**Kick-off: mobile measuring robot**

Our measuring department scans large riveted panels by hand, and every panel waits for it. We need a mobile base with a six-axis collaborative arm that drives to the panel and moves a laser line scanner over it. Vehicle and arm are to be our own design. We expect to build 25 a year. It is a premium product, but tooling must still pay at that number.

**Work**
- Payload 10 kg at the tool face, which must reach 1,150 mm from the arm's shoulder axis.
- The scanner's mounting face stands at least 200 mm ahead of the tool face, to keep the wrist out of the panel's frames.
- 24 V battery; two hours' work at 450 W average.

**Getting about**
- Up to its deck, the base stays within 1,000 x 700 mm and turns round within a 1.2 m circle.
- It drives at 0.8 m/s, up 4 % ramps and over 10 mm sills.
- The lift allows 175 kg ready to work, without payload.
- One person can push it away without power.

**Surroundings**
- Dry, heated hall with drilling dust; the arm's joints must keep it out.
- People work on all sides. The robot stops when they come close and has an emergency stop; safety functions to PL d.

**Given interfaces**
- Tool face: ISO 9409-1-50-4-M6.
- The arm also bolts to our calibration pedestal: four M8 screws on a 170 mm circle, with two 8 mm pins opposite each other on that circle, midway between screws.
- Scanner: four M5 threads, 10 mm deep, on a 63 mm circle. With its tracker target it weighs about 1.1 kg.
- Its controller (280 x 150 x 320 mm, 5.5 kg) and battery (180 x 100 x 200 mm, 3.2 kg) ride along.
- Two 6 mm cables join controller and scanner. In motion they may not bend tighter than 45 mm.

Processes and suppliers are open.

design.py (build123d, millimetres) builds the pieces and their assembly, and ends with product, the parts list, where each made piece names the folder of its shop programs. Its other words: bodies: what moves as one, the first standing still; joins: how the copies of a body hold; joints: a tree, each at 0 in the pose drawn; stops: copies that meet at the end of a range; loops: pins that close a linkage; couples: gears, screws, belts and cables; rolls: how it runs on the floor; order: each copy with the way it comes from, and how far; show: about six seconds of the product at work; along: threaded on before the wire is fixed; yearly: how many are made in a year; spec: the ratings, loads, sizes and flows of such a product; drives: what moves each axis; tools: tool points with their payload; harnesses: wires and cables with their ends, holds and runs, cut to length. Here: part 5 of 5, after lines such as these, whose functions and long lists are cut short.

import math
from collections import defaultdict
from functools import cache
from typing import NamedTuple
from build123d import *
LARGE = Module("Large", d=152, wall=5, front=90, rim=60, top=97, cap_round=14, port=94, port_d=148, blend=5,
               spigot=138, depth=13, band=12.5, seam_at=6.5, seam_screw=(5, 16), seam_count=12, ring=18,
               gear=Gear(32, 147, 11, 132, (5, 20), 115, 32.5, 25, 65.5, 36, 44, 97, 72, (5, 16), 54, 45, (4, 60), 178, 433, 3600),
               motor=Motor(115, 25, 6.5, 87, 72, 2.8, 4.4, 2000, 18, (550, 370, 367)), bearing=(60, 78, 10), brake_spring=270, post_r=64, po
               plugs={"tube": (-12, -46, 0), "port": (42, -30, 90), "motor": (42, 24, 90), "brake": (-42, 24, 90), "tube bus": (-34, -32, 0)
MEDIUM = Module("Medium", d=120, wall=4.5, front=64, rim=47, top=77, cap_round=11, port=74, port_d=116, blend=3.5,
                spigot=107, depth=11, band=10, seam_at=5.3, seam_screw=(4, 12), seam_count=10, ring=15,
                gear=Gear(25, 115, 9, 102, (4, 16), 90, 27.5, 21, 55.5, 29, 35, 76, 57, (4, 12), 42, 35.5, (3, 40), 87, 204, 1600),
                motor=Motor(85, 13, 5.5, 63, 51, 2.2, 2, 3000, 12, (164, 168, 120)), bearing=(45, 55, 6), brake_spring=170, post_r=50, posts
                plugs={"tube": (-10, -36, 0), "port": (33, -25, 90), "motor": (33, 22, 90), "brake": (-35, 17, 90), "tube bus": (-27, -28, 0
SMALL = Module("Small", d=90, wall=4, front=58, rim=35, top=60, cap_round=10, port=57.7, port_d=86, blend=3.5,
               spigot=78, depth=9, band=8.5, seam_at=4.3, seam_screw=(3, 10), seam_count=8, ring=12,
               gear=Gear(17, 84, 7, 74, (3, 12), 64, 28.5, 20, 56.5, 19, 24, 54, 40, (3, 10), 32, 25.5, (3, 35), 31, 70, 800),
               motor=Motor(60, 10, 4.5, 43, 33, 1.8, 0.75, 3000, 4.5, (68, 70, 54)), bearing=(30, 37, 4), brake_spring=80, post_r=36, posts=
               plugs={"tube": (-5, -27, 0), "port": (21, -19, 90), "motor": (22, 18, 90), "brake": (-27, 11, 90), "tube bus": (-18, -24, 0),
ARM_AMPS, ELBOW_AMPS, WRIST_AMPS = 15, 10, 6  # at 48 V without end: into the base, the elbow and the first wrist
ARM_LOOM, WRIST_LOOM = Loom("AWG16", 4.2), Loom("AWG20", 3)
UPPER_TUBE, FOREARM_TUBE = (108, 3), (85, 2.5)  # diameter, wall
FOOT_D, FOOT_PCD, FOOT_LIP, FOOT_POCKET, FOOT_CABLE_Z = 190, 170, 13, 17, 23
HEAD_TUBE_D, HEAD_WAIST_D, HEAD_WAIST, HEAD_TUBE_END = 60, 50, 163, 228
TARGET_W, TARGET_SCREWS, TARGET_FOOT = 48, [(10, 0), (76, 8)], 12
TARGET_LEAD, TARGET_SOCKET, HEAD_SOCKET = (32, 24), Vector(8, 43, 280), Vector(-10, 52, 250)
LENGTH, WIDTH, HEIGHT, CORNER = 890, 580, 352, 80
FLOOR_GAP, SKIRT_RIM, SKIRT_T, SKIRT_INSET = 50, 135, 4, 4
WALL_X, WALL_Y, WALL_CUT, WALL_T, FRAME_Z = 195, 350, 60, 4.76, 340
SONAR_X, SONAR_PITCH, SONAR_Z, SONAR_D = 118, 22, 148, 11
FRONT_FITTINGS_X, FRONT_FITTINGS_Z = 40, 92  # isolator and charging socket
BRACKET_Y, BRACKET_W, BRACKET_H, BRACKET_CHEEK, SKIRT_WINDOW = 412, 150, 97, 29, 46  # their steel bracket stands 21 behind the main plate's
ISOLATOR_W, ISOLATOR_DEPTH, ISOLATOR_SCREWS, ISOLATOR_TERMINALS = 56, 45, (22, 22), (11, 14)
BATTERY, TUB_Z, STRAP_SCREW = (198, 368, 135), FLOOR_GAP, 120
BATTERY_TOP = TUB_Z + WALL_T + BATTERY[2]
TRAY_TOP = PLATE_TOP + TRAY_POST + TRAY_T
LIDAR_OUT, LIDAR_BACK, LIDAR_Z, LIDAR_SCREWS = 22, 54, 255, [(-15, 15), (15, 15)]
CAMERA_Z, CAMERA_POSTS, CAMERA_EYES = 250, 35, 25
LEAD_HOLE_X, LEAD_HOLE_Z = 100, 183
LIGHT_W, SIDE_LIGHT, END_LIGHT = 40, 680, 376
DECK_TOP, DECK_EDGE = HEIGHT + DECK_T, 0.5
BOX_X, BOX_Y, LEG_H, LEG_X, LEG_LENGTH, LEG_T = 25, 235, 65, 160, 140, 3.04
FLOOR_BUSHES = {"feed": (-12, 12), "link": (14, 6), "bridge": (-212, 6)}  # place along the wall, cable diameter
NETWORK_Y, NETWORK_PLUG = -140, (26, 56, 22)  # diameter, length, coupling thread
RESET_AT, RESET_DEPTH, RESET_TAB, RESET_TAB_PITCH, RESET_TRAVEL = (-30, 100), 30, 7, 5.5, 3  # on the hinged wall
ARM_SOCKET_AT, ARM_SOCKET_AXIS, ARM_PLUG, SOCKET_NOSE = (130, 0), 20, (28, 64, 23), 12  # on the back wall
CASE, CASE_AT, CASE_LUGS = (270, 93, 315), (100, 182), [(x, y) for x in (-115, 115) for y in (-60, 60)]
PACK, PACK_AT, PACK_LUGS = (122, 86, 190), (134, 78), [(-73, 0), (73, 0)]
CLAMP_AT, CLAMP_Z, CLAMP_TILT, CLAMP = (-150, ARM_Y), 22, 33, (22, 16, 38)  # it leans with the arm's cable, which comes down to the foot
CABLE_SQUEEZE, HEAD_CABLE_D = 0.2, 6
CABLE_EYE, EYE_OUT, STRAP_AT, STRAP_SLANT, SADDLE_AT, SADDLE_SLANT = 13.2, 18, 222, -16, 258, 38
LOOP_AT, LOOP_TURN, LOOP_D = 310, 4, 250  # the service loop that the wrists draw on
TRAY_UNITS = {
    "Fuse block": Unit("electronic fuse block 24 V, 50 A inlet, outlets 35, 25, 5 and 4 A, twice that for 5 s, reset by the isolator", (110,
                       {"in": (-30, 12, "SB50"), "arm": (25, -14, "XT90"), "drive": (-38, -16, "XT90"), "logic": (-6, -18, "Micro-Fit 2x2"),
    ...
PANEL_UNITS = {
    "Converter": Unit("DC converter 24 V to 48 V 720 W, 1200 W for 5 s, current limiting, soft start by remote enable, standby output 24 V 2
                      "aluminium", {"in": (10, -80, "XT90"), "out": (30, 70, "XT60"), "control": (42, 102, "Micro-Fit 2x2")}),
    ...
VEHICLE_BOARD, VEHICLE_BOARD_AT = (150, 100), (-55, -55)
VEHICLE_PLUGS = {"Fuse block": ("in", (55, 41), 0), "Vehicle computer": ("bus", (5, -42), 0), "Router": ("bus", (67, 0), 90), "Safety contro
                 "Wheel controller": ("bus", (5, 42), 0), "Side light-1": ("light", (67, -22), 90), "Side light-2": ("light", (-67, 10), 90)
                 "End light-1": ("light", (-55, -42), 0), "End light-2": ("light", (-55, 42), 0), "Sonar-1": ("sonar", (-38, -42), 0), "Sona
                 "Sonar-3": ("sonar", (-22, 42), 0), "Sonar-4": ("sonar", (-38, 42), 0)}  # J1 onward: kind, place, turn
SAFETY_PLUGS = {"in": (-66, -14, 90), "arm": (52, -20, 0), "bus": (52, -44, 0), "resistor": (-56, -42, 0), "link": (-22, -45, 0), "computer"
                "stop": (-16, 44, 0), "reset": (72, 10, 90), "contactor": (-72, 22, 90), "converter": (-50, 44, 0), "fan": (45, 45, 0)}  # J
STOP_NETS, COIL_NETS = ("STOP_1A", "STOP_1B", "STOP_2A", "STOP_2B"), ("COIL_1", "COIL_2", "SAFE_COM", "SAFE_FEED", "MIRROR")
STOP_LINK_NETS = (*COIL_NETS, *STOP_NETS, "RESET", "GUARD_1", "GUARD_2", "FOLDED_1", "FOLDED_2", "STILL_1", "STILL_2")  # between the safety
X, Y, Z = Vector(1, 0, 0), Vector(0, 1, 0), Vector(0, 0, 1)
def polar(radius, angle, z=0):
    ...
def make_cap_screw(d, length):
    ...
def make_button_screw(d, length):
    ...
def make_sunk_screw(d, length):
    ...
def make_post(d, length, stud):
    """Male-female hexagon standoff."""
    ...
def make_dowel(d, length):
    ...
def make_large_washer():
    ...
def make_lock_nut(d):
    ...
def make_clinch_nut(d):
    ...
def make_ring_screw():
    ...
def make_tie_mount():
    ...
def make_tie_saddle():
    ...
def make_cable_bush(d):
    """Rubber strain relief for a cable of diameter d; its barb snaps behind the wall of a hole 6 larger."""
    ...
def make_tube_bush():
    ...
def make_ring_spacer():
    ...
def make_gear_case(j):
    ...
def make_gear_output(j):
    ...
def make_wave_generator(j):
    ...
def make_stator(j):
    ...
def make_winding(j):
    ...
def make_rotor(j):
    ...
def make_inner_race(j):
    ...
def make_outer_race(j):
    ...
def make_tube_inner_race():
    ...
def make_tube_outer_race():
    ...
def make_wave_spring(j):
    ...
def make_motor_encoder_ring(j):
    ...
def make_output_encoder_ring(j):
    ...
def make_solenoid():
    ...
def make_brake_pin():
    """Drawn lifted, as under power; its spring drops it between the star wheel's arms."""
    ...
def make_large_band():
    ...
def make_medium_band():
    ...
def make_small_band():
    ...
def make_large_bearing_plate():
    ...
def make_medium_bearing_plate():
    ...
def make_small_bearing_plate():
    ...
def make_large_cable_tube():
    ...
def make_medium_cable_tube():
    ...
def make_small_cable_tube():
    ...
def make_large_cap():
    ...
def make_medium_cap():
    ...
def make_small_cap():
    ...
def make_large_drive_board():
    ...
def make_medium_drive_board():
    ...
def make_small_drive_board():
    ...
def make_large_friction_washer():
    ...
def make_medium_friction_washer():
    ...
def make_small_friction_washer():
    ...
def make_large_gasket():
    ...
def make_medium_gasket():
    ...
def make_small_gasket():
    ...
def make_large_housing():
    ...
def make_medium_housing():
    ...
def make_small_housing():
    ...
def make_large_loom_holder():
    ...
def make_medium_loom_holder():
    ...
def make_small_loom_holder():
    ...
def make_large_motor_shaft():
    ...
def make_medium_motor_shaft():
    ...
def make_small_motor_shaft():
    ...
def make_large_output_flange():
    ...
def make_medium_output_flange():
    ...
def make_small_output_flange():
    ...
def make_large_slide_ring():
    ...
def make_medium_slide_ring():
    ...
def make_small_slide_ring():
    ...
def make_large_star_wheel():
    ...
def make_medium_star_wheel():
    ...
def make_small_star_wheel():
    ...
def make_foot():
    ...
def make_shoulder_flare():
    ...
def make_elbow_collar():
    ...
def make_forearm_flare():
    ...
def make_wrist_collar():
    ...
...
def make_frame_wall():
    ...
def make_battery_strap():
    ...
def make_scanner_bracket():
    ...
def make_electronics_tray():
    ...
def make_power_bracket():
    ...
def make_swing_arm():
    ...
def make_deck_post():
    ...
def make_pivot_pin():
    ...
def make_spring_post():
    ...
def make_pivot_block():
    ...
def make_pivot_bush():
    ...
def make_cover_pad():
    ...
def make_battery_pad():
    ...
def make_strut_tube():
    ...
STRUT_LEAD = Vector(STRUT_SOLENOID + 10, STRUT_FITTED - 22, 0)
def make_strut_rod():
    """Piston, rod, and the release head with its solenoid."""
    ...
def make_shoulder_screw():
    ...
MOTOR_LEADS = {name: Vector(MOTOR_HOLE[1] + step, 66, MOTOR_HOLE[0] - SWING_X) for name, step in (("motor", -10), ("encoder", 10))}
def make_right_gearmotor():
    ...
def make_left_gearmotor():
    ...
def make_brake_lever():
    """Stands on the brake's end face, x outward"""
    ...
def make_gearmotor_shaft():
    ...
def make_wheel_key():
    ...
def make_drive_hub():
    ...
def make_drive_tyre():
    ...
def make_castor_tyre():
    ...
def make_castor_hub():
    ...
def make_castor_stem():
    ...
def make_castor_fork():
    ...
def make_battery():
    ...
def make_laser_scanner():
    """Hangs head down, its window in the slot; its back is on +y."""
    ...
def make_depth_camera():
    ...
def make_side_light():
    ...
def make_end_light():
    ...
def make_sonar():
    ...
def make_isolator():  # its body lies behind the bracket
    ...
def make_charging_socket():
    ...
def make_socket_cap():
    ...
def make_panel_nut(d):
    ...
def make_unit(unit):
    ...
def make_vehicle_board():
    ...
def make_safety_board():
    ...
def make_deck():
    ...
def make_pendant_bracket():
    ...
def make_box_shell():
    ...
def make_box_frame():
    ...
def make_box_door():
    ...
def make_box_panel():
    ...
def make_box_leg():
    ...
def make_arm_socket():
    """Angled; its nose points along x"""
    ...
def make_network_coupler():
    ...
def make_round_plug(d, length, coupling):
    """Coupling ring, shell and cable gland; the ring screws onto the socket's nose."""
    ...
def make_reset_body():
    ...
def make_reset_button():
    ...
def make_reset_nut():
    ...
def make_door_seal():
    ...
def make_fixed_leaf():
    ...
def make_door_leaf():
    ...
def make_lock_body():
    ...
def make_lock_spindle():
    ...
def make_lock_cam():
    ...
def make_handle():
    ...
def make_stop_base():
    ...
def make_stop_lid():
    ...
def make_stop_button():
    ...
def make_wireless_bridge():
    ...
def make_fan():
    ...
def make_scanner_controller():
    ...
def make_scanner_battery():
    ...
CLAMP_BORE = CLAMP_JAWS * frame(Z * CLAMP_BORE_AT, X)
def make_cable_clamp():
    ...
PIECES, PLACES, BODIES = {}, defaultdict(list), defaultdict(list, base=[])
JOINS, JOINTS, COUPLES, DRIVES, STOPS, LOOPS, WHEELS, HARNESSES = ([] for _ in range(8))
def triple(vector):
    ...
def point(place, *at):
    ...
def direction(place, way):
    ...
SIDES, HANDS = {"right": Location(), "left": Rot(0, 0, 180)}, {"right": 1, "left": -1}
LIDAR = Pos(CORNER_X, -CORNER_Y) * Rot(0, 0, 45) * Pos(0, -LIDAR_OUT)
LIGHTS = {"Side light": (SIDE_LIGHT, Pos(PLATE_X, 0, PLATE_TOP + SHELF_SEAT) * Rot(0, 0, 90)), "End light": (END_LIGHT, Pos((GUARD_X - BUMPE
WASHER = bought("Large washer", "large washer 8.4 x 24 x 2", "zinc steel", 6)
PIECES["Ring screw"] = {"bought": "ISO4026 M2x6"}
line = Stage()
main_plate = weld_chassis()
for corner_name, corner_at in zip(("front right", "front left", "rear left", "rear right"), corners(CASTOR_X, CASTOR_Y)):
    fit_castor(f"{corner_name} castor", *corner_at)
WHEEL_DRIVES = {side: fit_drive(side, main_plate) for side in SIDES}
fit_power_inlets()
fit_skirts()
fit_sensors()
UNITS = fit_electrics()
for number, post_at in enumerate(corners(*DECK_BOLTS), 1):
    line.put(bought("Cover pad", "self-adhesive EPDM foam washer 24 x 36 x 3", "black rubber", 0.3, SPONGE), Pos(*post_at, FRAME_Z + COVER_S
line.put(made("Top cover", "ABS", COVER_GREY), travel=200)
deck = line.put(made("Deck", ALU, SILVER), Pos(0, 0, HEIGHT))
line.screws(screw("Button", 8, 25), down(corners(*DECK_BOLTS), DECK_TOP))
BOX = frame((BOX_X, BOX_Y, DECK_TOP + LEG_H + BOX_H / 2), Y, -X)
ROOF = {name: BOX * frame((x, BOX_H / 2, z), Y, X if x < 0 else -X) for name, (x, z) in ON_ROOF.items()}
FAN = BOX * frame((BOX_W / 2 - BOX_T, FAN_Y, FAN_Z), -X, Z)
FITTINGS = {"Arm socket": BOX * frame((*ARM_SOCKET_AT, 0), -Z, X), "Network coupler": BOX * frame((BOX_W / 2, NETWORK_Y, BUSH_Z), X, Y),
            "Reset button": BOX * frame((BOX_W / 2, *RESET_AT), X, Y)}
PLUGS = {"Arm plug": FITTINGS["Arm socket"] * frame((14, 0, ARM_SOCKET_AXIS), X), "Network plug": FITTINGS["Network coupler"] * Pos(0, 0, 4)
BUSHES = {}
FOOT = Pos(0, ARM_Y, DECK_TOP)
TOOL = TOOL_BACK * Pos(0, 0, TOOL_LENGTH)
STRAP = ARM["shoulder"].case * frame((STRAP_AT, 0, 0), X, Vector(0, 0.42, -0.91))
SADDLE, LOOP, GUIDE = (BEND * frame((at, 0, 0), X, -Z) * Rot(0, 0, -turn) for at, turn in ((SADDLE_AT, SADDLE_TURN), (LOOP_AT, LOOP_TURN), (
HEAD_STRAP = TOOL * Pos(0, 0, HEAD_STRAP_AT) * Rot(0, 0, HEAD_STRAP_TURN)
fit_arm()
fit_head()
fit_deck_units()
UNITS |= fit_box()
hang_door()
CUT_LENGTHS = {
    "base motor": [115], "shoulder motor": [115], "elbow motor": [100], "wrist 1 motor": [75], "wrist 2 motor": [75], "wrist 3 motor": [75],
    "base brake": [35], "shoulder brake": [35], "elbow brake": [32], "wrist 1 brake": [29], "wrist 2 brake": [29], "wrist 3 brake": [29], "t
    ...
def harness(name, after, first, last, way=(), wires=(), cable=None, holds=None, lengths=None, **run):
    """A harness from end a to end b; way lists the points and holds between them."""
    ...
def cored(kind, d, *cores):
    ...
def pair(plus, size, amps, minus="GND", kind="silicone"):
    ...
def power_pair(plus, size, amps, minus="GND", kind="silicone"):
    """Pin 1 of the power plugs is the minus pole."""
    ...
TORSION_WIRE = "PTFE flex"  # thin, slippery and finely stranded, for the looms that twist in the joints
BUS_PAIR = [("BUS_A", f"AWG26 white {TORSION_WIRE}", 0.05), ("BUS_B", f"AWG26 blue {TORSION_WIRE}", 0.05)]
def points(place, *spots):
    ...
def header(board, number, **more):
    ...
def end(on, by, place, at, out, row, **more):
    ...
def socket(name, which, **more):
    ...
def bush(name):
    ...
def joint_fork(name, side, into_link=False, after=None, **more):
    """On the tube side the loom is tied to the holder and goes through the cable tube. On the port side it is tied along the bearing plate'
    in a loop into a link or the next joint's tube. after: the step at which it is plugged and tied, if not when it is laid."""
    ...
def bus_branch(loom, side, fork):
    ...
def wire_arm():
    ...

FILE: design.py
def wire_vehicle():
    done, here, board = "Vehicle computer-1", Location(), "Vehicle board-1"
    plug = {name: header(board, number, keyed="by label and reach") for number, name in enumerate(VEHICLE_PLUGS, 1)}
    above = {name: (VEHICLE_BOARD_AT[0] + x, VEHICLE_BOARD_AT[1] + y, TRAY_TOP + 38) for name, (_, (x, y), _) in VEHICLE_PLUGS.items()}
    x, z, back = FRONT_FITTINGS_X, FRONT_FITTINGS_Z, LENGTH / 2 - SKIRT_INSET

    def battery(side):
        return end("Battery-1", "SB50", here, (side * x, BATTERY[1] / 2 + 1.5, BATTERY_TOP - 13), Y, X, keyed="by the housing's colour")

    def isolator(row):
        return end("Isolator-1", "ferrule", here, (x, BRACKET_Y - LEG_T - ISOLATOR_DEPTH - 1, z + row * ISOLATOR_TERMINALS[1]), -Y, X, pitch=2 * ISOLATOR_TERMINALS[0])

    harness("battery", "Battery-1", battery(1), isolator(-1), ["tie", (x, 301, 155), (x, 305, 105), (x, 330, 79)], pair("+24V", "AWG8", 40))
    harness("main", done, isolator(1), socket("Fuse block", "in"), [(x - 4, 332, 110), (15, 316, 150), (0, 310, 240), (-10, 290, 305), (-10, 245, 312)], pair("+24V", "AWG8", 40))
    harness("charging", "Battery-1", battery(-1), end("Charging socket-1", "screw", here, (-x, BRACKET_Y - 30, z), -Y, X, pitch=9),
            ["tie", (-x, 305, 155), (-x, 320, 108), (-x, 352, z)], pair("+24V", "AWG12", 20))
    harness("drive supply", done, socket("Fuse block", "drive"), socket("Contactor", "in"), [(-38, 203, 300), (-95, 213, 304)], power_pair("+24V", "AWG10", 22))
    harness("switched drive supply", done, socket("Contactor", "out"), socket("Wheel controller", "in"), [(-112, 170, 303), (-103, 126, 298)], power_pair("+24V", "AWG10", 22))
    harness("logic supply", done, socket("Fuse block", "logic"), plug["Fuse block"], [(16, 180, 275), (22, 90, 262), (5, 2, 262)], pair("+24V", "AWG20", 3.7))
    harness("safety supply", done, socket("Fuse block", "safety"), socket("Safety controller", "supply"), [(74, 190, 274), (118, 128, 280)], pair("+24V", "AWG20", 2.4))
    harness("contactor coils", done, socket("Safety controller", "coil"), socket("Contactor", "coil"), [(42, 102, 288), (-70, 172, 288)],
            signals(("DRIVE_COIL_1", "DRIVE_COIL_2", "COIL_1_0V", "COIL_2_0V", "TEST_PULSE", "DRIVE_MIRROR"), "AWG22", 0.3), cover="sleeve")
    harness("wheel stop", done, socket("Safety controller", "wheels"), socket("Wheel controller", "stop"), [(44, 70, 282), (-26, 77, 276)],
            signals(("STO_1", "STO_2", "STO_1_0V", "STO_2_0V", "RUN"), "AWG24", 0.02), cover="sleeve")
    cables = {"motor": cored("2x2.5 silicone cable", 8.3, ("MOTOR_B", "black", 11), ("MOTOR_A", "red", 11)),
              "encoder": cored("8x0.14 screened twisted pair cable", 5.4, ("BRAKE", "red", 0.4), ("BRAKE_0V", "blue", 0.4), ("+5V", "brown", 0.05), ("GND", "white", 0.05),
                               ("ENC_A", "green", 0.01), ("ENC_A_N", "yellow", 0.01), ("ENC_B", "grey", 0.01), ("ENC_B_N", "pink", 0.01)),
              "lock": cored("2x0.25 cable", 4.2, ("LOCK", "brown", 0.35), ("LOCK_0V", "blue", 0.35))}
    ways = {"right motor": [(160, 160, 230), (128, 140, 318), (30, 104, 322)], "right encoder": [(160, 180, 230), (125, 168, 296), (22, 135, 298)],
            "right lock": [(160, -25, 276), (110, 5, 300), (15, 50, 284)], "left motor": [(-160, 160, 230), (-152, 140, 302), (-126, 92, 304)],
            "left encoder": [(-162, 180, 230), (-172, 145, 316), (-135, 68, 312)], "left lock": [(-168, -20, 272), (-135, 12, 284), (-96, 36, 280)]}
    for side, (motor, place, rod, strut) in WHEEL_DRIVES.items():
        leads = {name: end(motor, "lead", place, (HANDS[side] * at.X, at.Y, at.Z), Y, X) for name, at in MOTOR_LEADS.items()} | {"lock": end(rod, "lead", strut, STRUT_LEAD, X, Y)}
        for name, lead in leads.items():
            harness(f"{side} {name} cable", done, lead, socket("Wheel controller", f"{side} {name}"), ways[f"{side} {name}"], cable=cables[name])
    for name, amps, way in (("Vehicle computer", 1.8, [(-50, -112, 268), (-50, -146, 278)]), ("Router", 0.4, [(22, -50, 264), (44, -40, 270)]),
                            ("Safety controller", 0.05, [(22, -20, 270), (50, 20, 283)]), ("Wheel controller", 0.1, [(-50, 0, 266), (-50, 32, 274)])):
        harness(f"{name.lower()} bus", done, plug[name], socket(name, "bus"), way, bus_wires(None if "supply" in TRAY_UNITS[name].sockets else "+24V", amps), cover="twisted")
    harness("router network", done, socket("Router", "lan"), socket("Vehicle computer", "lan"), [(65, -105, 310), (65, -158, 314)], cable={"kind": "Cat6", "d": 5})
    harness("camera", done, end("Depth camera-1", "USB-C", here, (-65, WALL_Y + 55, CAMERA_Z), -Y, X), socket("Vehicle computer", "usb"),
            [(-65, 335, CAMERA_Z), (-62, 270, 318), (-50, 150, 325), (-20, 0, 315), (16, -130, 312)], cable={"kind": "USB cable", "d": 4, "amps": 0.5})
    scanner_cable = cored("6x0.14 cable", 5, *[(net, colour, 0.3) for net, colour in zip(("+24V", "GND", "OSSD_1", "OSSD_2", "FIELD_1", "FIELD_2"), ("brown", "blue", "white", "grey", "pink", "red"))])
    ways = {"rear": [(150, -305, 243), (128, -240, 262), (122, -100, 285), (120, 10, 295)], "rear data": [(143, -311, 243), (112, -250, 275), (98, -170, 308), (93, -105, 315)],
            "front": [(-153, 302, 243), (-110, 256, 288), (-20, 172, 315), (80, 128, 296)], "front data": [(-143, 311, 243), (-92, 268, 296), (-10, 180, 330), (60, 70, 334), (78, -2, 320)]}
    for k, (name, side) in enumerate(zip(("rear", "front"), SIDES.values()), 1):
        system, data = (end(f"Laser scanner-{k}", "lead", side * LIDAR, (across, LIDAR_BACK, LIDAR_Z - 12), Y, X) for across in (5, -5))
        harness(f"{name} scanner", done, system, socket("Safety controller", name), ways[name], cable=scanner_cable)
        harness(f"{name} scanner data", done, data, socket("Router", name), ways[f"{name} data"], cable={"kind": "Cat6 screened", "d": 5})
    light_cable = cored("4x0.14 cable", 3.2, ("+24V_AUX", "black", 0.3), ("RED", "red", 0.1), ("GREEN", "green", 0.1), ("BLUE", "blue", 0.1))
    x, z = LEAD_HOLE_X, LEAD_HOLE_Z
    for copy, side, along, way in (("Side light-1", "right", 0, [(WALL_X, 0, z - 4), (168, 0, 200), (150, 0, 250), (60, -65, 262), (22, -77, 256)]),
                                   ("Side light-2", "left", 0, [(-WALL_X, 0, z - 4), (-170, -8, 200), (-158, -35, 245), (-134, -45, 256)]),
                                   ("End light-1", "right", -85, [(-x, -WALL_Y, z - 4), (-x, -310, 200), (-104, -270, 228), (-110, -150, 240), (-110, -110, 254)]),
                                   ("End light-2", "left", 115, [(-x, WALL_Y, z - 4), (-125, 312, 180), (-168, 268, 170), "tie", (-178, 90, 176), (-165, 20, 236), (-122, -9, 254)])):
        strip = SIDES[side] * LIGHTS[copy[:-2]][1]
        harness(copy.lower(), done, end(copy, "lead", strip, (along, LIGHT_W, 10), Y, X), plug[copy], way, cable=light_cable)
    for k, (side, along, way) in enumerate((("right", -1, ["tie", (-62, -322, 146), (-66, -304, 190), (-92, -268, 230), (-95, -150, 242), (-93, -110, 254)]),
                                            ("right", 1, ["tie", (50, -322, 146), (20, -304, 200), (-30, -262, 256), (-72, -160, 260), (-77, -110, 256)]),
                                            ("left", -1, ["tie", (66, 322, 146), (60, 300, 196), (-30, 296, 232), (-62, 250, 240), (-62, 160, 262), (-77, 2, 258)]),
                                            ("left", 1, ["tie", (-66, 322, 146), (-66, 304, 190), (-68, 270, 245), (-72, 160, 268), (-93, 2, 258)])), 1):
        lead = end(f"Sonar-{k}", "lead", SIDES[side], (along * SONAR_X, SKIRT_T + 8 - back, SONAR_Z), Y, X)
        harness(f"sonar-{k}", done, lead, plug[f"Sonar-{k}"], way, cable=cored("3x0.14 cable", 3, ("+24V_AUX", "brown", 0.03), ("GND", "blue", 0.03), (f"ECHO_{9 + k}", "black", 0.01)))


COLOURS = ("white", "brown", "green", "yellow", "grey", "pink", "blue", "red", "black", "violet", "grey-pink", "red-blue", "white-green", "brown-green", "white-yellow", "yellow-brown")


def signals(nets, size, amps):
    return [(net, f"{size} {colour} silicone", amps) for net, colour in zip(nets, COLOURS)]


def bus_wires(plus, amps):
    return pair(plus, "AWG22", amps) + [("CAN_H", "AWG24 yellow silicone", 0.05), ("CAN_L", "AWG24 green silicone", 0.05)]

def wire_box():
    done, board = "Braking resistor-1", "Safety board-1"
    plug = {name: header(board, number, keyed="by label and reach") for number, name in enumerate(SAFETY_PLUGS, 1)}

    def through_deck(name, kind, cable, first, below, last, above):
        """Parts at a plug pair under the box, so that the deck lifts off whole, with arm and box, over the cover and the battery."""
        half = {"by": kind, "at": point(BUSHES[name][1], 0, 0, 44), "row": [0, 1, 0]}
        harness(f"{name} tail", "Deck-1", first, half | {"out": [0, 0, -1], "mates": f"{name}.a"}, below, cable=cable)
        harness(name, done, half | {"out": [0, 0, 1], "mates": f"{name} tail.b"}, last, ["bush", *points(BOX, *above)], cable=cable, holds={"bush": bush(name)})

    def drawn(name, on, kind, length):
        return end(on, kind, PLUGS[name], (0, 0, SOCKET_NOSE + length), Z, X, drawn=f"{name}-1")

    through_deck("feed", "XT90", cored("2x6 silicone cable", FLOOR_BUSHES["feed"][1], ("GND", "black", 34), ("+24V", "red", 34)), socket("Fuse block", "arm", after="Vehicle computer-1"),
                 [(44, 214, 296), (38, 267, 330)], socket("Converter", "in", fitted_in_place=True), [(-18, -116, 64), (-40, -96, 128), (-92, -80, 142)])
    link = cored("16x0.14 cable", FLOOR_BUSHES["link"][1], *[(net, colour, 0.4 if net in COIL_NETS[:3] else 0.02) for net, colour in zip(STOP_LINK_NETS, COLOURS)])
    through_deck("link", "Micro-Fit 2x8", link, socket("Safety controller", "link", after="Vehicle computer-1"),
                 [(60, 132, 284), (20, 205, 300), (11, 272, 345)], plug["link"] | {"fitted_in_place": True}, [(16, -70, 50), (30, -10, 62), (62, 22, 58)])
    harness("48 V", done, socket("Converter", "out"), socket("Arm contactor", "in"), points(BOX, (-82, 76, 110), (-50, 79, 102)), power_pair("+48V", "AWG14", ARM_AMPS))
    harness("switched 48 V", done, socket("Arm contactor", "out"), plug["in"], points(BOX, (-16, 55, 92), (16, 62, 84)), power_pair("+48V", "AWG14", ARM_AMPS))
    harness("arm contactor coils", done, socket("Arm contactor", "coil"), plug["contactor"], points(BOX, (0, 98, 80), (18, 100, 68)), signals(COIL_NETS, "AWG22", 0.4))
    harness("converter control", done, socket("Converter", "control"), plug["converter"], points(BOX, (-68, 112, 102), (28, 122, 76)),
            pair("+24V", "AWG22", 1.5) + signals(["ENABLE"], "AWG22", 0.01), cover="twisted")
    harness("stop button", done, end("Stop base-1", "ferrule", ROOF["stop"], (0, 0, 0), -Z, X, pitch=3.5), plug["stop"], points(BOX, (79, 132, 48)), signals(STOP_NETS, "AWG24", 0.02))
    harness("reset button", done, end("Reset body-1", "solder", FITTINGS["Reset button"], (0, 0, -RESET_DEPTH - RESET_TAB), -Z, X, pitch=2 * RESET_TAB_PITCH), plug["reset"],
            points(BOX, (180, -20, 96), (170, 70, 62)), signals(("SAFE_FEED", "RESET"), "AWG22", 0.02), cover="twisted")
    harness("fan", done, end("Fan-1", "lead", FAN, (-36, 26, 25), Z, Y, pitch=1.5), plug["fan"], points(BOX, (155, 124, 48)), pair("+12V", "AWG26", 0.17))
    harness("arm computer bus", done, plug["computer"], socket("Arm computer", "bus"), points(BOX, (104, 20, 68), (88, -35, 80)), bus_wires("+24V_PC", 1.2), cover="twisted")
    harness("braking resistor", done, plug["resistor"], socket("Braking resistor", "in"), points(BOX, (28, 24, 66), (-14, -14, 66)), power_pair("+48V", "AWG16", 5, "DUMP"))
    for name, y, wires, way in (("arm", 4, power_pair("+48V", "AWG16", ARM_AMPS), [(134, 14, 58), (144, 46, 62)]), ("bus", -5, BUS_PAIR, [(142, -2, 36), (148, 24, 42)])):
        outlet = end("Arm socket-1", "lead", FITTINGS["Arm socket"], (0, -y, -8), -Z, X, pitch=4)
        harness(f"{name} outlet", done, outlet, plug[name], points(BOX, *way), wires, cover="twisted")
    harness("bridge network", done, socket("Arm computer", "bridge", fitted_in_place=True), end("Wireless bridge-1", "RJ45", ROOF["bridge"], (-43, 0, 20), -X, Y),
            [point(BOX, 20, -120, 130), "tie", *points(BOX, (-140, -135, 112), (-200, -105, 80)), "bush", (262, 280, 384), (325, 284, 410), (318, 294, 505), (350, 300, 580), (375, 300, 640),
             (366, 300, 710), (331, 300, 765)], cable={"kind": "Cat6 black", "d": 6}, holds={"bush": bush("bridge")})
    case, pack, side = Pos(*CASE_AT, DECK_TOP), Pos(*PACK_AT, DECK_TOP), CASE[0] / 2
    harness("scanner patch", done, socket("Arm computer", "scanner"), end("Network coupler-1", "RJ45", FITTINGS["Network coupler"], (0, 0, -24), -Z, X),
            points(BOX, (98, -116, 112), (124, -140, 88), (150, -142, 50)), cable={"kind": "Cat6", "d": 4})
    harness("scanner network", done, drawn("Network plug", "Network coupler-1", "RJ45", NETWORK_PLUG[1]), end("Scanner controller-1", "RJ45", case, (side + 2, 25, 45), X, Y),
            [(-345, 277, 456), (-369, 265, 500), (-342, 250, 562), (-264, 222, 622), (-181, 205, 648),
             (-47, 205, 690), (20, 205, 712), "tie", (212, 205, 688), (283, 205, 616), (358, 210, 538), (400, 215, 455), (350, 210, 412)], cable={"kind": "Cat6 black", "d": 6})
    harness("scanner supply", done, end("Scanner battery-1", "M12 power", pack, (PACK[0] / 2, 22, 22), X, Y), end("Scanner controller-1", "M12 power", case, (side, 10, 125), X, Y),
            [(290, 102, 380), (362, 130, 378), (384, 165, 410), (365, 185, 460), (320, 192, 488)], cable=cored("2x1.0 cable", 7, ("+24V", "brown", 2.5), ("GND", "blue", 2.5)))
    # The arm's cable is pushed through its bush into the open foot, where its jacket ends. Its two pairs are drawn up the cable tube as the base joint is
    # lowered; the plugs at both ends go on after that.
    clamp = {"by": "Cable clamp-1", "at": point(Pos(*CLAMP_AT, DECK_TOP) * CLAMP_BORE, 0, 0, 0), "along": direction(CLAMP_BORE, Z), "after": "Cable clamp-1"}
    supply, inlet = power_pair("+48V", ARM_LOOM.wire, ARM_AMPS, kind=TORSION_WIRE), joint_fork("base", "tube", after="@arm root", fitted_in_place=True)
    hybrid = cored("4x0.14 screened twisted pair PTFE cable", 8, ("GND", "black 1.35 mm2", ARM_AMPS), ("+48V", "red 1.35 mm2", ARM_AMPS), ("BUS_A", "white", 0.05), ("BUS_B", "blue", 0.05))
    arm = harness("arm cable", BUSHES["foot"][0], drawn("Arm plug", "Arm socket-1", "M23 6", ARM_PLUG[1]) | {"after": "Arm plug-1", "fitted_in_place": True}, inlet.plugs[0],
                  [(-250, 215, 575), (-274, 214, 520), (-250, 212, 466), (-196, 206, 452), (-150, 198, 500), (-160, 188, 556), (-208, 176, 576), (-253, 150, 548), (-250, 85, 485),
                   (-246, 10, 435), (-208, -52, 426), "clamp", "foot", "strip", *points(FOOT, (-12, 0, 33), (0, 0, 60)), *inlet.onward, "fork b", *inlet.ways[0]],
                  cable=hybrid | {"to": "strip"}, holds={"clamp": clamp, "foot": bush("foot"), "fork b": inlet.tie | {"after": "@arm root"}}, lengths=[*CUT_LENGTHS["arm cable"], inlet.lengths[0]])
    arm["ends"]["strip"] = {"by": "strip", "at": point(FOOT, -55, 0, FOOT_CABLE_Z), "along": [1, 0, 0]}
    bus_branch(arm, "b", inlet)
    arm["wires"] = [[net, f"strip.{core}", pin, size, amps] for core, (pin, (net, size, amps)) in enumerate(zip(("b.1", "b.2", "bus b.1", "bus b.2"), supply + BUS_PAIR), 1)]
    # The head's two cables run outside the arm, in a spiral wrap from the upper arm on. Upper arm, forearm and head each grip them. The elbow has its
    # own arch; the wrists draw up to 550 mm through the guide ring from a service loop beside the forearm, whose own spring takes the slack back.
    eyes = {"Cable strap": STRAP * eye_frame(UPPER_TUBE[0], STRAP_SLANT), "Cable saddle": SADDLE * eye_frame(FOREARM_TUBE[0], SADDLE_SLANT),
            "Head strap": HEAD_STRAP * eye_frame(HEAD_TUBE_D, 0)}
    arch = [(-55, -232, 859), (-100, -214, 951), (-135, -194, 1053), (-148, -173, 1131), (-139, -153, 1188), (-101, -121, 1229), (-45, -80, 1260), (18, -39, 1273)]
    turn = [(FOREARM_TUBE[0] / 2 + EYE_OUT + LOOP_D / 2 - at.X, 2 * (k - 4), at.Y) for k in range(9) for at in [polar(LOOP_D / 2, 45 * k)]]
    span = [*points(LOOP, *turn), point(GUIDE * eye_frame(FOREARM_TUBE[0], 0), 0, 0, 0), (445, 99, 1289), (525, 93, 1312), (601, 101, 1302)]
    supply, data, root, elbow, wrist, tail = CUT_LENGTHS["head cable"]
    head = harness("head cable", done, end("Scanner controller-1", "push-pull", case, (side, 25, 165), X, Y), end("Line scanner-1", "lead", TOOL, HEAD_SOCKET, -Z, X),
                   cable={"kind": "4x0.34 screened robot cable black", "d": HEAD_CABLE_D, "amps": 0.8},
                   holds={name: {"by": f"{name}-1", "at": triple(eye.position), "along": direction(eye, Z)} for name, eye in eyes.items()})
    head["ends"]["data"] = end("Scanner controller-1", "M12 4", case, (side, 32, 88), X, Y)
    head["cables"].append({"from": "data", "to": "b", "kind": "4x0.25 screened twisted pair robot cable green", "d": HEAD_CABLE_D, "amps": 0.1})
    head["holds"]["tie"]["at"][2] += HEAD_CABLE_D / 2 + 1
    head["runs"] = [{"via": ["a", supply, (325, 212, 530), (355, 215, 575), (320, 205, 640), (230, 196, 690), "tie"]},
                    {"via": ["data", data, (335, 230, 455), (358, 250, 500), (327, 232, 565), (286, 215, 620), (230, 205, 678), "tie"]},
                    {"via": ["tie", root, (10, 172, 700), (-90, 135, 700), (-75, 40, 690), (50, -45, 672), (70, -170, 680), "Cable strap"], "cover": "ties"},
                    {"via": ["Cable strap", elbow, *arch, "Cable saddle", wrist, *span, "Head strap", tail, "b"], "cover": "green spiral"}]
    outlet = TARGET_PLANE.from_local_coords((*TARGET_LEAD, -TARGET_W / 2))
    harness("target lead", "@head", end("Tracker target-1", "lead", TOOL, outlet, Y, X), end("Line scanner-1", "M8 4", TOOL, TARGET_SOCKET, Y, X),
            points(TOOL, outlet + Y * 56, (outlet + TARGET_SOCKET) / 2 + Y * 76),
            cable=cored("4x0.14 cable", 3.5, ("+24V", "brown", 0.1), ("SYNC_A", "white", 0.01), ("GND", "blue", 0.1), ("SYNC_B", "black", 0.01)))


wire_arm()
wire_vehicle()
wire_box()


def copies(name, piece):
    return [place * piece for place in PLACES[name]]


if __name__ == "__main__":
    assembly = Compound(children=[
        *copies("Large washer", make_large_washer()),  # Large washer
        *copies("Ring screw", make_ring_screw()),  # Ring screw
        *copies("Main plate", make_main_plate()),  # Main plate
        *copies("Battery tub", make_battery_tub()),  # Battery tub
        *copies("Frame wall", make_frame_wall()),  # Frame wall
        *copies("Spring post", make_spring_post()),  # Spring post
        *copies("Scanner bracket", make_scanner_bracket()),  # Scanner bracket
        *copies("Top frame", make_top_frame()),  # Top frame
        *copies("Deck post", make_deck_post()),  # Deck post
        *copies("Castor stem", make_castor_stem()),  # Castor stem
        *copies("Castor fork", make_castor_fork()),  # Castor fork
        *copies("Castor hub", make_castor_hub()),  # Castor hub
        *copies("Castor tyre", make_castor_tyre()),  # Castor tyre
        *copies("Lock nut M12", make_lock_nut(12)),  # Lock nut M12
        *copies("Swing arm", make_swing_arm()),  # Swing arm
        *copies("Pivot pin", make_pivot_pin()),  # Pivot pin
        *copies("Right gearmotor", make_right_gearmotor()),  # Right gearmotor
        *copies("Right gearmotor shaft", make_gearmotor_shaft()),  # Right gearmotor shaft
        *copies("Button screw M6x20", make_button_screw(6, 20)),  # Button screw M6x20
        *copies("Wheel key", make_wheel_key()),  # Wheel key
        *copies("Drive hub", make_drive_hub()),  # Drive hub
        *copies("Drive tyre", make_drive_tyre()),  # Drive tyre
        *copies("Button screw M8x20", make_button_screw(8, 20)),  # Button screw M8x20
        *copies("Pivot block", make_pivot_block()),  # Pivot block
        *copies("Pivot bush", make_pivot_bush()),  # Pivot bush
        *copies("Button screw M8x16", make_button_screw(8, 16)),  # Button screw M8x16
        *copies("Strut tube", make_strut_tube()),  # Strut tube
        *copies("Strut rod", make_strut_rod()),  # Strut rod
        *copies("Shoulder screw", make_shoulder_screw()),  # Shoulder screw
        *copies("Sunk screw M6x16", make_sunk_screw(6, 16)),  # Sunk screw M6x16
        *copies("Left gearmotor", make_left_gearmotor()),  # Left gearmotor
        *copies("Left gearmotor shaft", make_gearmotor_shaft()),  # Left gearmotor shaft
        *copies("Rear skirt", make_rear_skirt()),  # Rear skirt
        *copies("Sonar", make_sonar()),  # Sonar
        *copies("Button screw M4x8", make_button_screw(4, 8)),  # Button screw M4x8
        *copies("Side skirt", make_side_skirt()),  # Side skirt
        *copies("Front skirt", make_front_skirt()),  # Front skirt
        *copies("Right brake lever", make_brake_lever()),  # Right brake lever
        *copies("Left brake lever", make_brake_lever()),  # Left brake lever
        *copies("Power bracket", make_power_bracket()),  # Power bracket
        *copies("Socket cap", make_socket_cap()),  # Socket cap
        *copies("Isolator", make_isolator()),  # Isolator
        *copies("Button screw M4x12", make_button_screw(4, 12)),  # Button screw M4x12
        *copies("Charging socket", make_charging_socket()),  # Charging socket
        *copies("Panel nut M22", make_panel_nut(22)),  # Panel nut M22
        *copies("Corner bumper", make_corner_bumper()),  # Corner bumper
        *copies("Scanner guard", make_scanner_guard()),  # Scanner guard
        *copies("Laser scanner", make_laser_scanner()),  # Laser scanner
        *copies("Button screw M5x10", make_button_screw(5, 10)),  # Button screw M5x10
        *copies("Side light", make_side_light()),  # Side light
        *copies("End light", make_end_light()),  # End light
        *copies("Depth camera", make_depth_camera()),  # Depth camera
        *copies("Post M4x55x8", make_post(4, 55, 8)),  # Post M4x55x8
        *copies("Tie mount", make_tie_mount()),  # Tie mount
        *copies("Battery", make_battery()),  # Battery
        *copies("Battery strap", make_battery_strap()),  # Battery strap
        *copies("Battery pad", make_battery_pad()),  # Battery pad
        *copies("Button screw M5x8", make_button_screw(5, 8)),  # Button screw M5x8
        *copies("Post M5x50x8", make_post(5, 50, 8)),  # Post M5x50x8
        *copies("Electronics tray", make_electronics_tray()),  # Electronics tray
        *copies("Clinch nut M4", make_clinch_nut(4)),  # Clinch nut M4
        *copies("Clinch nut M3", make_clinch_nut(3)),  # Clinch nut M3
        *copies("Post M3x8x6", make_post(3, 8, 6)),  # Post M3x8x6
        *copies("Vehicle board", make_vehicle_board()),  # Vehicle board
        *copies("Cap screw M3x6", make_cap_screw(3, 6)),  # Cap screw M3x6
        *copies("Fuse block", make_unit(TRAY_UNITS["Fuse block"])),  # Fuse block
        *copies("Contactor", make_unit(TRAY_UNITS["Contactor"])),  # Contactor
        *copies("Wheel controller", make_unit(TRAY_UNITS["Wheel controller"])),  # Wheel controller
        *copies("Safety controller", make_unit(TRAY_UNITS["Safety controller"])),  # Safety controller
        *copies("Router", make_unit(TRAY_UNITS["Router"])),  # Router
        *copies("Vehicle computer", make_unit(TRAY_UNITS["Vehicle computer"])),  # Vehicle computer
        *copies("Cover pad", make_cover_pad()),  # Cover pad
        *copies("Top cover", make_top_cover()),  # Top cover
        *copies("Deck", make_deck()),  # Deck
        *copies("Button screw M8x25", make_button_screw(8, 25)),  # Button screw M8x25
        *copies("Large housing", make_large_housing()),  # Large housing
        *copies("Large stator", make_stator(LARGE)),  # Large stator
        *copies("Large winding", make_winding(LARGE)),  # Large winding
        *copies("Large gear case", make_gear_case(LARGE)),  # Large gear case
        *copies("Large gear output", make_gear_output(LARGE)),  # Large gear output
        *copies("Large wave generator", make_wave_generator(LARGE)),  # Large wave generator
        *copies("Cap screw M5x20", make_cap_screw(5, 20)),  # Cap screw M5x20
        *copies("Large slide ring", make_large_slide_ring()),  # Large slide ring
        *copies("Large output flange", make_large_output_flange()),  # Large output flange
        *copies("Large cable tube", make_large_cable_tube()),  # Large cable tube
        *copies("Cap screw M5x16", make_cap_screw(5, 16)),  # Cap screw M5x16
        *copies("Large motor shaft", make_large_motor_shaft()),  # Large motor shaft
        *copies("Large rotor", make_rotor(LARGE)),  # Large rotor
        *copies("Large bearing plate", make_large_bearing_plate()),  # Large bearing plate
        *copies("Post M3x15x8", make_post(3, 15, 8)),  # Post M3x15x8
        *copies("Large inner race", make_inner_race(LARGE)),  # Large inner race
        *copies("Large outer race", make_outer_race(LARGE)),  # Large outer race
        *copies("Tube inner race", make_tube_inner_race()),  # Tube inner race
        *copies("Tube outer race", make_tube_outer_race()),  # Tube outer race
        *copies("Large wave spring", make_wave_spring(LARGE)),  # Large wave spring
        *copies("Large star wheel", make_large_star_wheel()),  # Large star wheel
        *copies("Large motor encoder ring", make_motor_encoder_ring(LARGE)),  # Large motor encoder ring
        *copies("Cap screw M4x60", make_cap_screw(4, 60)),  # Cap screw M4x60
        *copies("Solenoid", make_solenoid()),  # Solenoid
        *copies("Brake pin", make_brake_pin()),  # Brake pin
        *copies("Cap screw M2.5x4", make_cap_screw(2.5, 4)),  # Cap screw M2.5x4
        *copies("Large drive board", make_large_drive_board()),  # Large drive board
        *copies("Post M3x45x8", make_post(3, 45, 8)),  # Post M3x45x8
        *copies("Large output encoder ring", make_output_encoder_ring(LARGE)),  # Large output encoder ring
        *copies("Sunk screw M5x16", make_sunk_screw(5, 16)),  # Sunk screw M5x16
        *copies("Large band", make_large_band()),  # Large band
        *copies("Dowel 8x20", make_dowel(8, 20)),  # Dowel 8x20
        *copies("Foot", make_foot()),  # Foot
        *copies("Cap screw M8x25", make_cap_screw(8, 25)),  # Cap screw M8x25
        *copies("Cable bush 8", make_cable_bush(8)),  # Cable bush 8
        *copies("Upper tube", make_upper_tube()),  # Upper tube
        *copies("Shoulder flare", make_shoulder_flare()),  # Shoulder flare
        *copies("Elbow collar", make_elbow_collar()),  # Elbow collar
        *copies("Dowel 4x6", make_dowel(4, 6)),  # Dowel 4x6
        *copies("Medium housing", make_medium_housing()),  # Medium housing
        *copies("Medium stator", make_stator(MEDIUM)),  # Medium stator
        *copies("Medium winding", make_winding(MEDIUM)),  # Medium winding
        *copies("Medium gear case", make_gear_case(MEDIUM)),  # Medium gear case
        *copies("Medium gear output", make_gear_output(MEDIUM)),  # Medium gear output
        *copies("Medium wave generator", make_wave_generator(MEDIUM)),  # Medium wave generator
        *copies("Cap screw M4x16", make_cap_screw(4, 16)),  # Cap screw M4x16
        *copies("Medium slide ring", make_medium_slide_ring()),  # Medium slide ring
        *copies("Medium output flange", make_medium_output_flange()),  # Medium output flange
        *copies("Medium cable tube", make_medium_cable_tube()),  # Medium cable tube
        *copies("Cap screw M4x12", make_cap_screw(4, 12)),  # Cap screw M4x12
        *copies("Medium motor shaft", make_medium_motor_shaft()),  # Medium motor shaft
        *copies("Medium rotor", make_rotor(MEDIUM)),  # Medium rotor
        *copies("Medium bearing plate", make_medium_bearing_plate()),  # Medium bearing plate
        *copies("Post M3x12x8", make_post(3, 12, 8)),  # Post M3x12x8
        *copies("Medium inner race", make_inner_race(MEDIUM)),  # Medium inner race
        *copies("Medium outer race", make_outer_race(MEDIUM)),  # Medium outer race
        *copies("Medium wave spring", make_wave_spring(MEDIUM)),  # Medium wave spring
        *copies("Medium star wheel", make_medium_star_wheel()),  # Medium star wheel
        *copies("Medium motor encoder ring", make_motor_encoder_ring(MEDIUM)),  # Medium motor encoder ring
        *copies("Cap screw M3x40", make_cap_screw(3, 40)),  # Cap screw M3x40
        *copies("Medium drive board", make_medium_drive_board()),  # Medium drive board
        *copies("Post M3x30x8", make_post(3, 30, 8)),  # Post M3x30x8
        *copies("Medium output encoder ring", make_output_encoder_ring(MEDIUM)),  # Medium output encoder ring
        *copies("Sunk screw M4x12", make_sunk_screw(4, 12)),  # Sunk screw M4x12
        *copies("Medium band", make_medium_band()),  # Medium band
        *copies("Elbow bend", make_elbow_bend()),  # Elbow bend
        *copies("Forearm tube", make_forearm_tube()),  # Forearm tube
        *copies("Forearm flare", make_forearm_flare()),  # Forearm flare
        *copies("Wrist collar", make_wrist_collar()),  # Wrist collar
        *copies("Small housing", make_small_housing()),  # Small housing
        *copies("Small stator", make_stator(SMALL)),  # Small stator
        *copies("Small winding", make_winding(SMALL)),  # Small winding
        *copies("Small gear case", make_gear_case(SMALL)),  # Small gear case
        *copies("Small gear output", make_gear_output(SMALL)),  # Small gear output
        *copies("Small wave generator", make_wave_generator(SMALL)),  # Small wave generator
        *copies("Cap screw M3x12", make_cap_screw(3, 12)),  # Cap screw M3x12
        *copies("Small slide ring", make_small_slide_ring()),  # Small slide ring
        *copies("Small output flange", make_small_output_flange()),  # Small output flange
        *copies("Small cable tube", make_small_cable_tube()),  # Small cable tube
        *copies("Cap screw M3x10", make_cap_screw(3, 10)),  # Cap screw M3x10
        *copies("Small motor shaft", make_small_motor_shaft()),  # Small motor shaft
        *copies("Small rotor", make_rotor(SMALL)),  # Small rotor
        *copies("Small bearing plate", make_small_bearing_plate()),  # Small bearing plate
        *copies("Small inner race", make_inner_race(SMALL)),  # Small inner race
        *copies("Small outer race", make_outer_race(SMALL)),  # Small outer race
        *copies("Small wave spring", make_wave_spring(SMALL)),  # Small wave spring
        *copies("Small star wheel", make_small_star_wheel()),  # Small star wheel
        *copies("Small motor encoder ring", make_motor_encoder_ring(SMALL)),  # Small motor encoder ring
        *copies("Cap screw M3x35", make_cap_screw(3, 35)),  # Cap screw M3x35
        *copies("Small drive board", make_small_drive_board()),  # Small drive board
        *copies("Small output encoder ring", make_output_encoder_ring(SMALL)),  # Small output encoder ring
        *copies("Sunk screw M3x10", make_sunk_screw(3, 10)),  # Sunk screw M3x10
        *copies("Small band", make_small_band()),  # Small band
        *copies("Large friction washer", make_large_friction_washer()),  # Large friction washer
        *copies("Medium friction washer", make_medium_friction_washer()),  # Medium friction washer
        *copies("Small friction washer", make_small_friction_washer()),  # Small friction washer
        *copies("Large loom holder", make_large_loom_holder()),  # Large loom holder
        *copies("Medium loom holder", make_medium_loom_holder()),  # Medium loom holder
        *copies("Small loom holder", make_small_loom_holder()),  # Small loom holder
        *copies("Post M3x42x8", make_post(3, 42, 8)),  # Post M3x42x8
        *copies("Post M3x27x8", make_post(3, 27, 8)),  # Post M3x27x8
        *copies("Tube bush", make_tube_bush()),  # Tube bush
        *copies("Ring spacer", make_ring_spacer()),  # Ring spacer
        *copies("Tie saddle", make_tie_saddle()),  # Tie saddle
        *copies("Tool flange", make_tool_flange()),  # Tool flange
        *copies("Tool board", make_tool_board()),  # Tool board
        *copies("Tool socket", make_tool_socket()),  # Tool socket
        *copies("Large cap", make_large_cap()),  # Large cap
        *copies("Large gasket", make_large_gasket()),  # Large gasket
        *copies("Cap screw M3x8", make_cap_screw(3, 8)),  # Cap screw M3x8
        *copies("Medium cap", make_medium_cap()),  # Medium cap
        *copies("Medium gasket", make_medium_gasket()),  # Medium gasket
        *copies("Small cap", make_small_cap()),  # Small cap
        *copies("Small gasket", make_small_gasket()),  # Small gasket
        *copies("Head adapter", make_head_adapter()),  # Head adapter
        *copies("Dowel 6x12", make_dowel(6, 12)),  # Dowel 6x12
        *copies("Cap screw M6x20", make_cap_screw(6, 20)),  # Cap screw M6x20
        *copies("Head tube", make_head_tube()),  # Head tube
        *copies("Line scanner", make_line_scanner()),  # Line scanner
        *copies("Scanner lamp", make_scanner_lamp()),  # Scanner lamp
        *copies("Head block", make_head_block()),  # Head block
        *copies("Cap screw M5x25", make_cap_screw(5, 25)),  # Cap screw M5x25
        *copies("Sunk screw M5x25", make_sunk_screw(5, 25)),  # Sunk screw M5x25
        *copies("Head neck", make_head_neck()),  # Head neck

        *copies("Scanner rim", make_scanner_rim()),  # Scanner rim
        *copies("Scanner optics", make_scanner_optics()),  # Scanner optics
        *copies("Long stalk", make_long_stalk()),  # Long stalk
        *copies("Short stalk", make_short_stalk()),  # Short stalk
        *copies("Cap screw M4x20", make_cap_screw(4, 20)),  # Cap screw M4x20
        *copies("Tracker target", make_tracker_target()),  # Tracker target
        *copies("Reflector", make_reflector()),  # Reflector
        *copies("Cable strap", make_cable_strap()),  # Cable strap
        *copies("Head strap", make_head_strap()),  # Head strap
        *copies("Loop guide", make_loop_guide()),  # Loop guide
        *copies("Cable guide", make_cable_guide()),  # Cable guide
        *copies("Cable saddle", make_cable_saddle()),  # Cable saddle
        *copies("Scanner controller", make_scanner_controller()),  # Scanner controller
        *copies("Scanner battery", make_scanner_battery()),  # Scanner battery
        *copies("Button screw M6x16", make_button_screw(6, 16)),  # Button screw M6x16
        *copies("Cable clamp", make_cable_clamp()),  # Cable clamp
        *copies("Box leg", make_box_leg()),  # Box leg
        *copies("Clinch nut M5", make_clinch_nut(5)),  # Clinch nut M5
        *copies("Button screw M6x12", make_button_screw(6, 12)),  # Button screw M6x12
        *copies("Box shell", make_box_shell()),  # Box shell
        *copies("Box frame", make_box_frame()),  # Box frame
        *copies("Arm socket", make_arm_socket()),  # Arm socket
        *copies("Panel nut M20", make_panel_nut(20)),  # Panel nut M20
        *copies("Network coupler", make_network_coupler()),  # Network coupler
        *copies("Post M4x8x8", make_post(4, 8, 8)),  # Post M4x8x8
        *copies("Box panel", make_box_panel()),  # Box panel
        *copies("Lock nut M4", make_lock_nut(4)),  # Lock nut M4
        *copies("Reset body", make_reset_body()),  # Reset body
        *copies("Reset button", make_reset_button()),  # Reset button
        *copies("Reset nut", make_reset_nut()),  # Reset nut
        *copies("Handle", make_handle()),  # Handle
        *copies("Stop base", make_stop_base()),  # Stop base
        *copies("Stop lid", make_stop_lid()),  # Stop lid
        *copies("Stop button", make_stop_button()),  # Stop button
        *copies("Wireless bridge", make_wireless_bridge()),  # Wireless bridge
        *copies("Fan", make_fan()),  # Fan
        *copies("Button screw M4x35", make_button_screw(4, 35)),  # Button screw M4x35
        *copies("Cable bush 12", make_cable_bush(12)),  # Cable bush 12
        *copies("Cable bush 6", make_cable_bush(6)),  # Cable bush 6
        *copies("Arm plug", make_round_plug(*ARM_PLUG)),  # Arm plug
        *copies("Network plug", make_round_plug(*NETWORK_PLUG)),  # Network plug
        *copies("Safety board", make_safety_board()),  # Safety board
        *copies("Converter", make_unit(PANEL_UNITS["Converter"])),  # Converter
        *copies("Arm contactor", make_unit(PANEL_UNITS["Arm contactor"])),  # Arm contactor
        *copies("Arm computer", make_unit(PANEL_UNITS["Arm computer"])),  # Arm computer
        *copies("Braking resistor", make_unit(PANEL_UNITS["Braking resistor"])),  # Braking resistor
        *copies("Door seal", make_door_seal()),  # Door seal
        *copies("Box door", make_box_door()),  # Box door
        *copies("Pendant bracket", make_pendant_bracket()),  # Pendant bracket
        *copies("Lock body", make_lock_body()),  # Lock body
        *copies("Lock spindle", make_lock_spindle()),  # Lock spindle
        *copies("Lock cam", make_lock_cam()),  # Lock cam
        *copies("Fixed leaf", make_fixed_leaf()),  # Fixed leaf
        *copies("Door leaf", make_door_leaf()),  # Door leaf
        *copies("Button screw M3x5", make_button_screw(3, 5)),  # Button screw M3x5
    ])

product = {
    "name": "Mobile measuring robot",
    "yearly": 25,
    "pieces": PIECES,
    "bodies": BODIES,
    "joins": JOINS,
    "joints": JOINTS,
    "stops": STOPS,
    "couples": COUPLES,
    "loops": LOOPS,
    "drives": DRIVES,
    "tools": [{"on": "Tool flange-1", "at": triple(TOOL.position), "payload_kg": 10}],
    "rolls": {"along": [0, 1, 0], "wheels": WHEELS},
    "harnesses": HARNESSES,
    "order": line.steps,
    "show": [{"move": {"roll": 450, "base": -25, "wrist 2": -15}, "seconds": 1.5},
             {"move": {"shoulder": -28, "elbow": 10, "wrist 1": 25, "wrist 3": 45}, "seconds": 1.5},
             {"move": {"base": -50, "shoulder": -15, "elbow": -12, "wrist 2": 30, "wrist 3": -45}, "seconds": 2.2},
             {"move": {"roll": 0, "base": 0, "shoulder": 0, "elbow": 0, "wrist 1": 0, "wrist 2": 0, "wrist 3": 0}, "seconds": 1.6}],
    "spec": {"grams": 155000,
             "volts": 24, "watts": 450, "run_hours": 2,
             "mates": [["Tool flange-1", "PCD 50"], ["Foot-1", "PCD 170"]]},
}
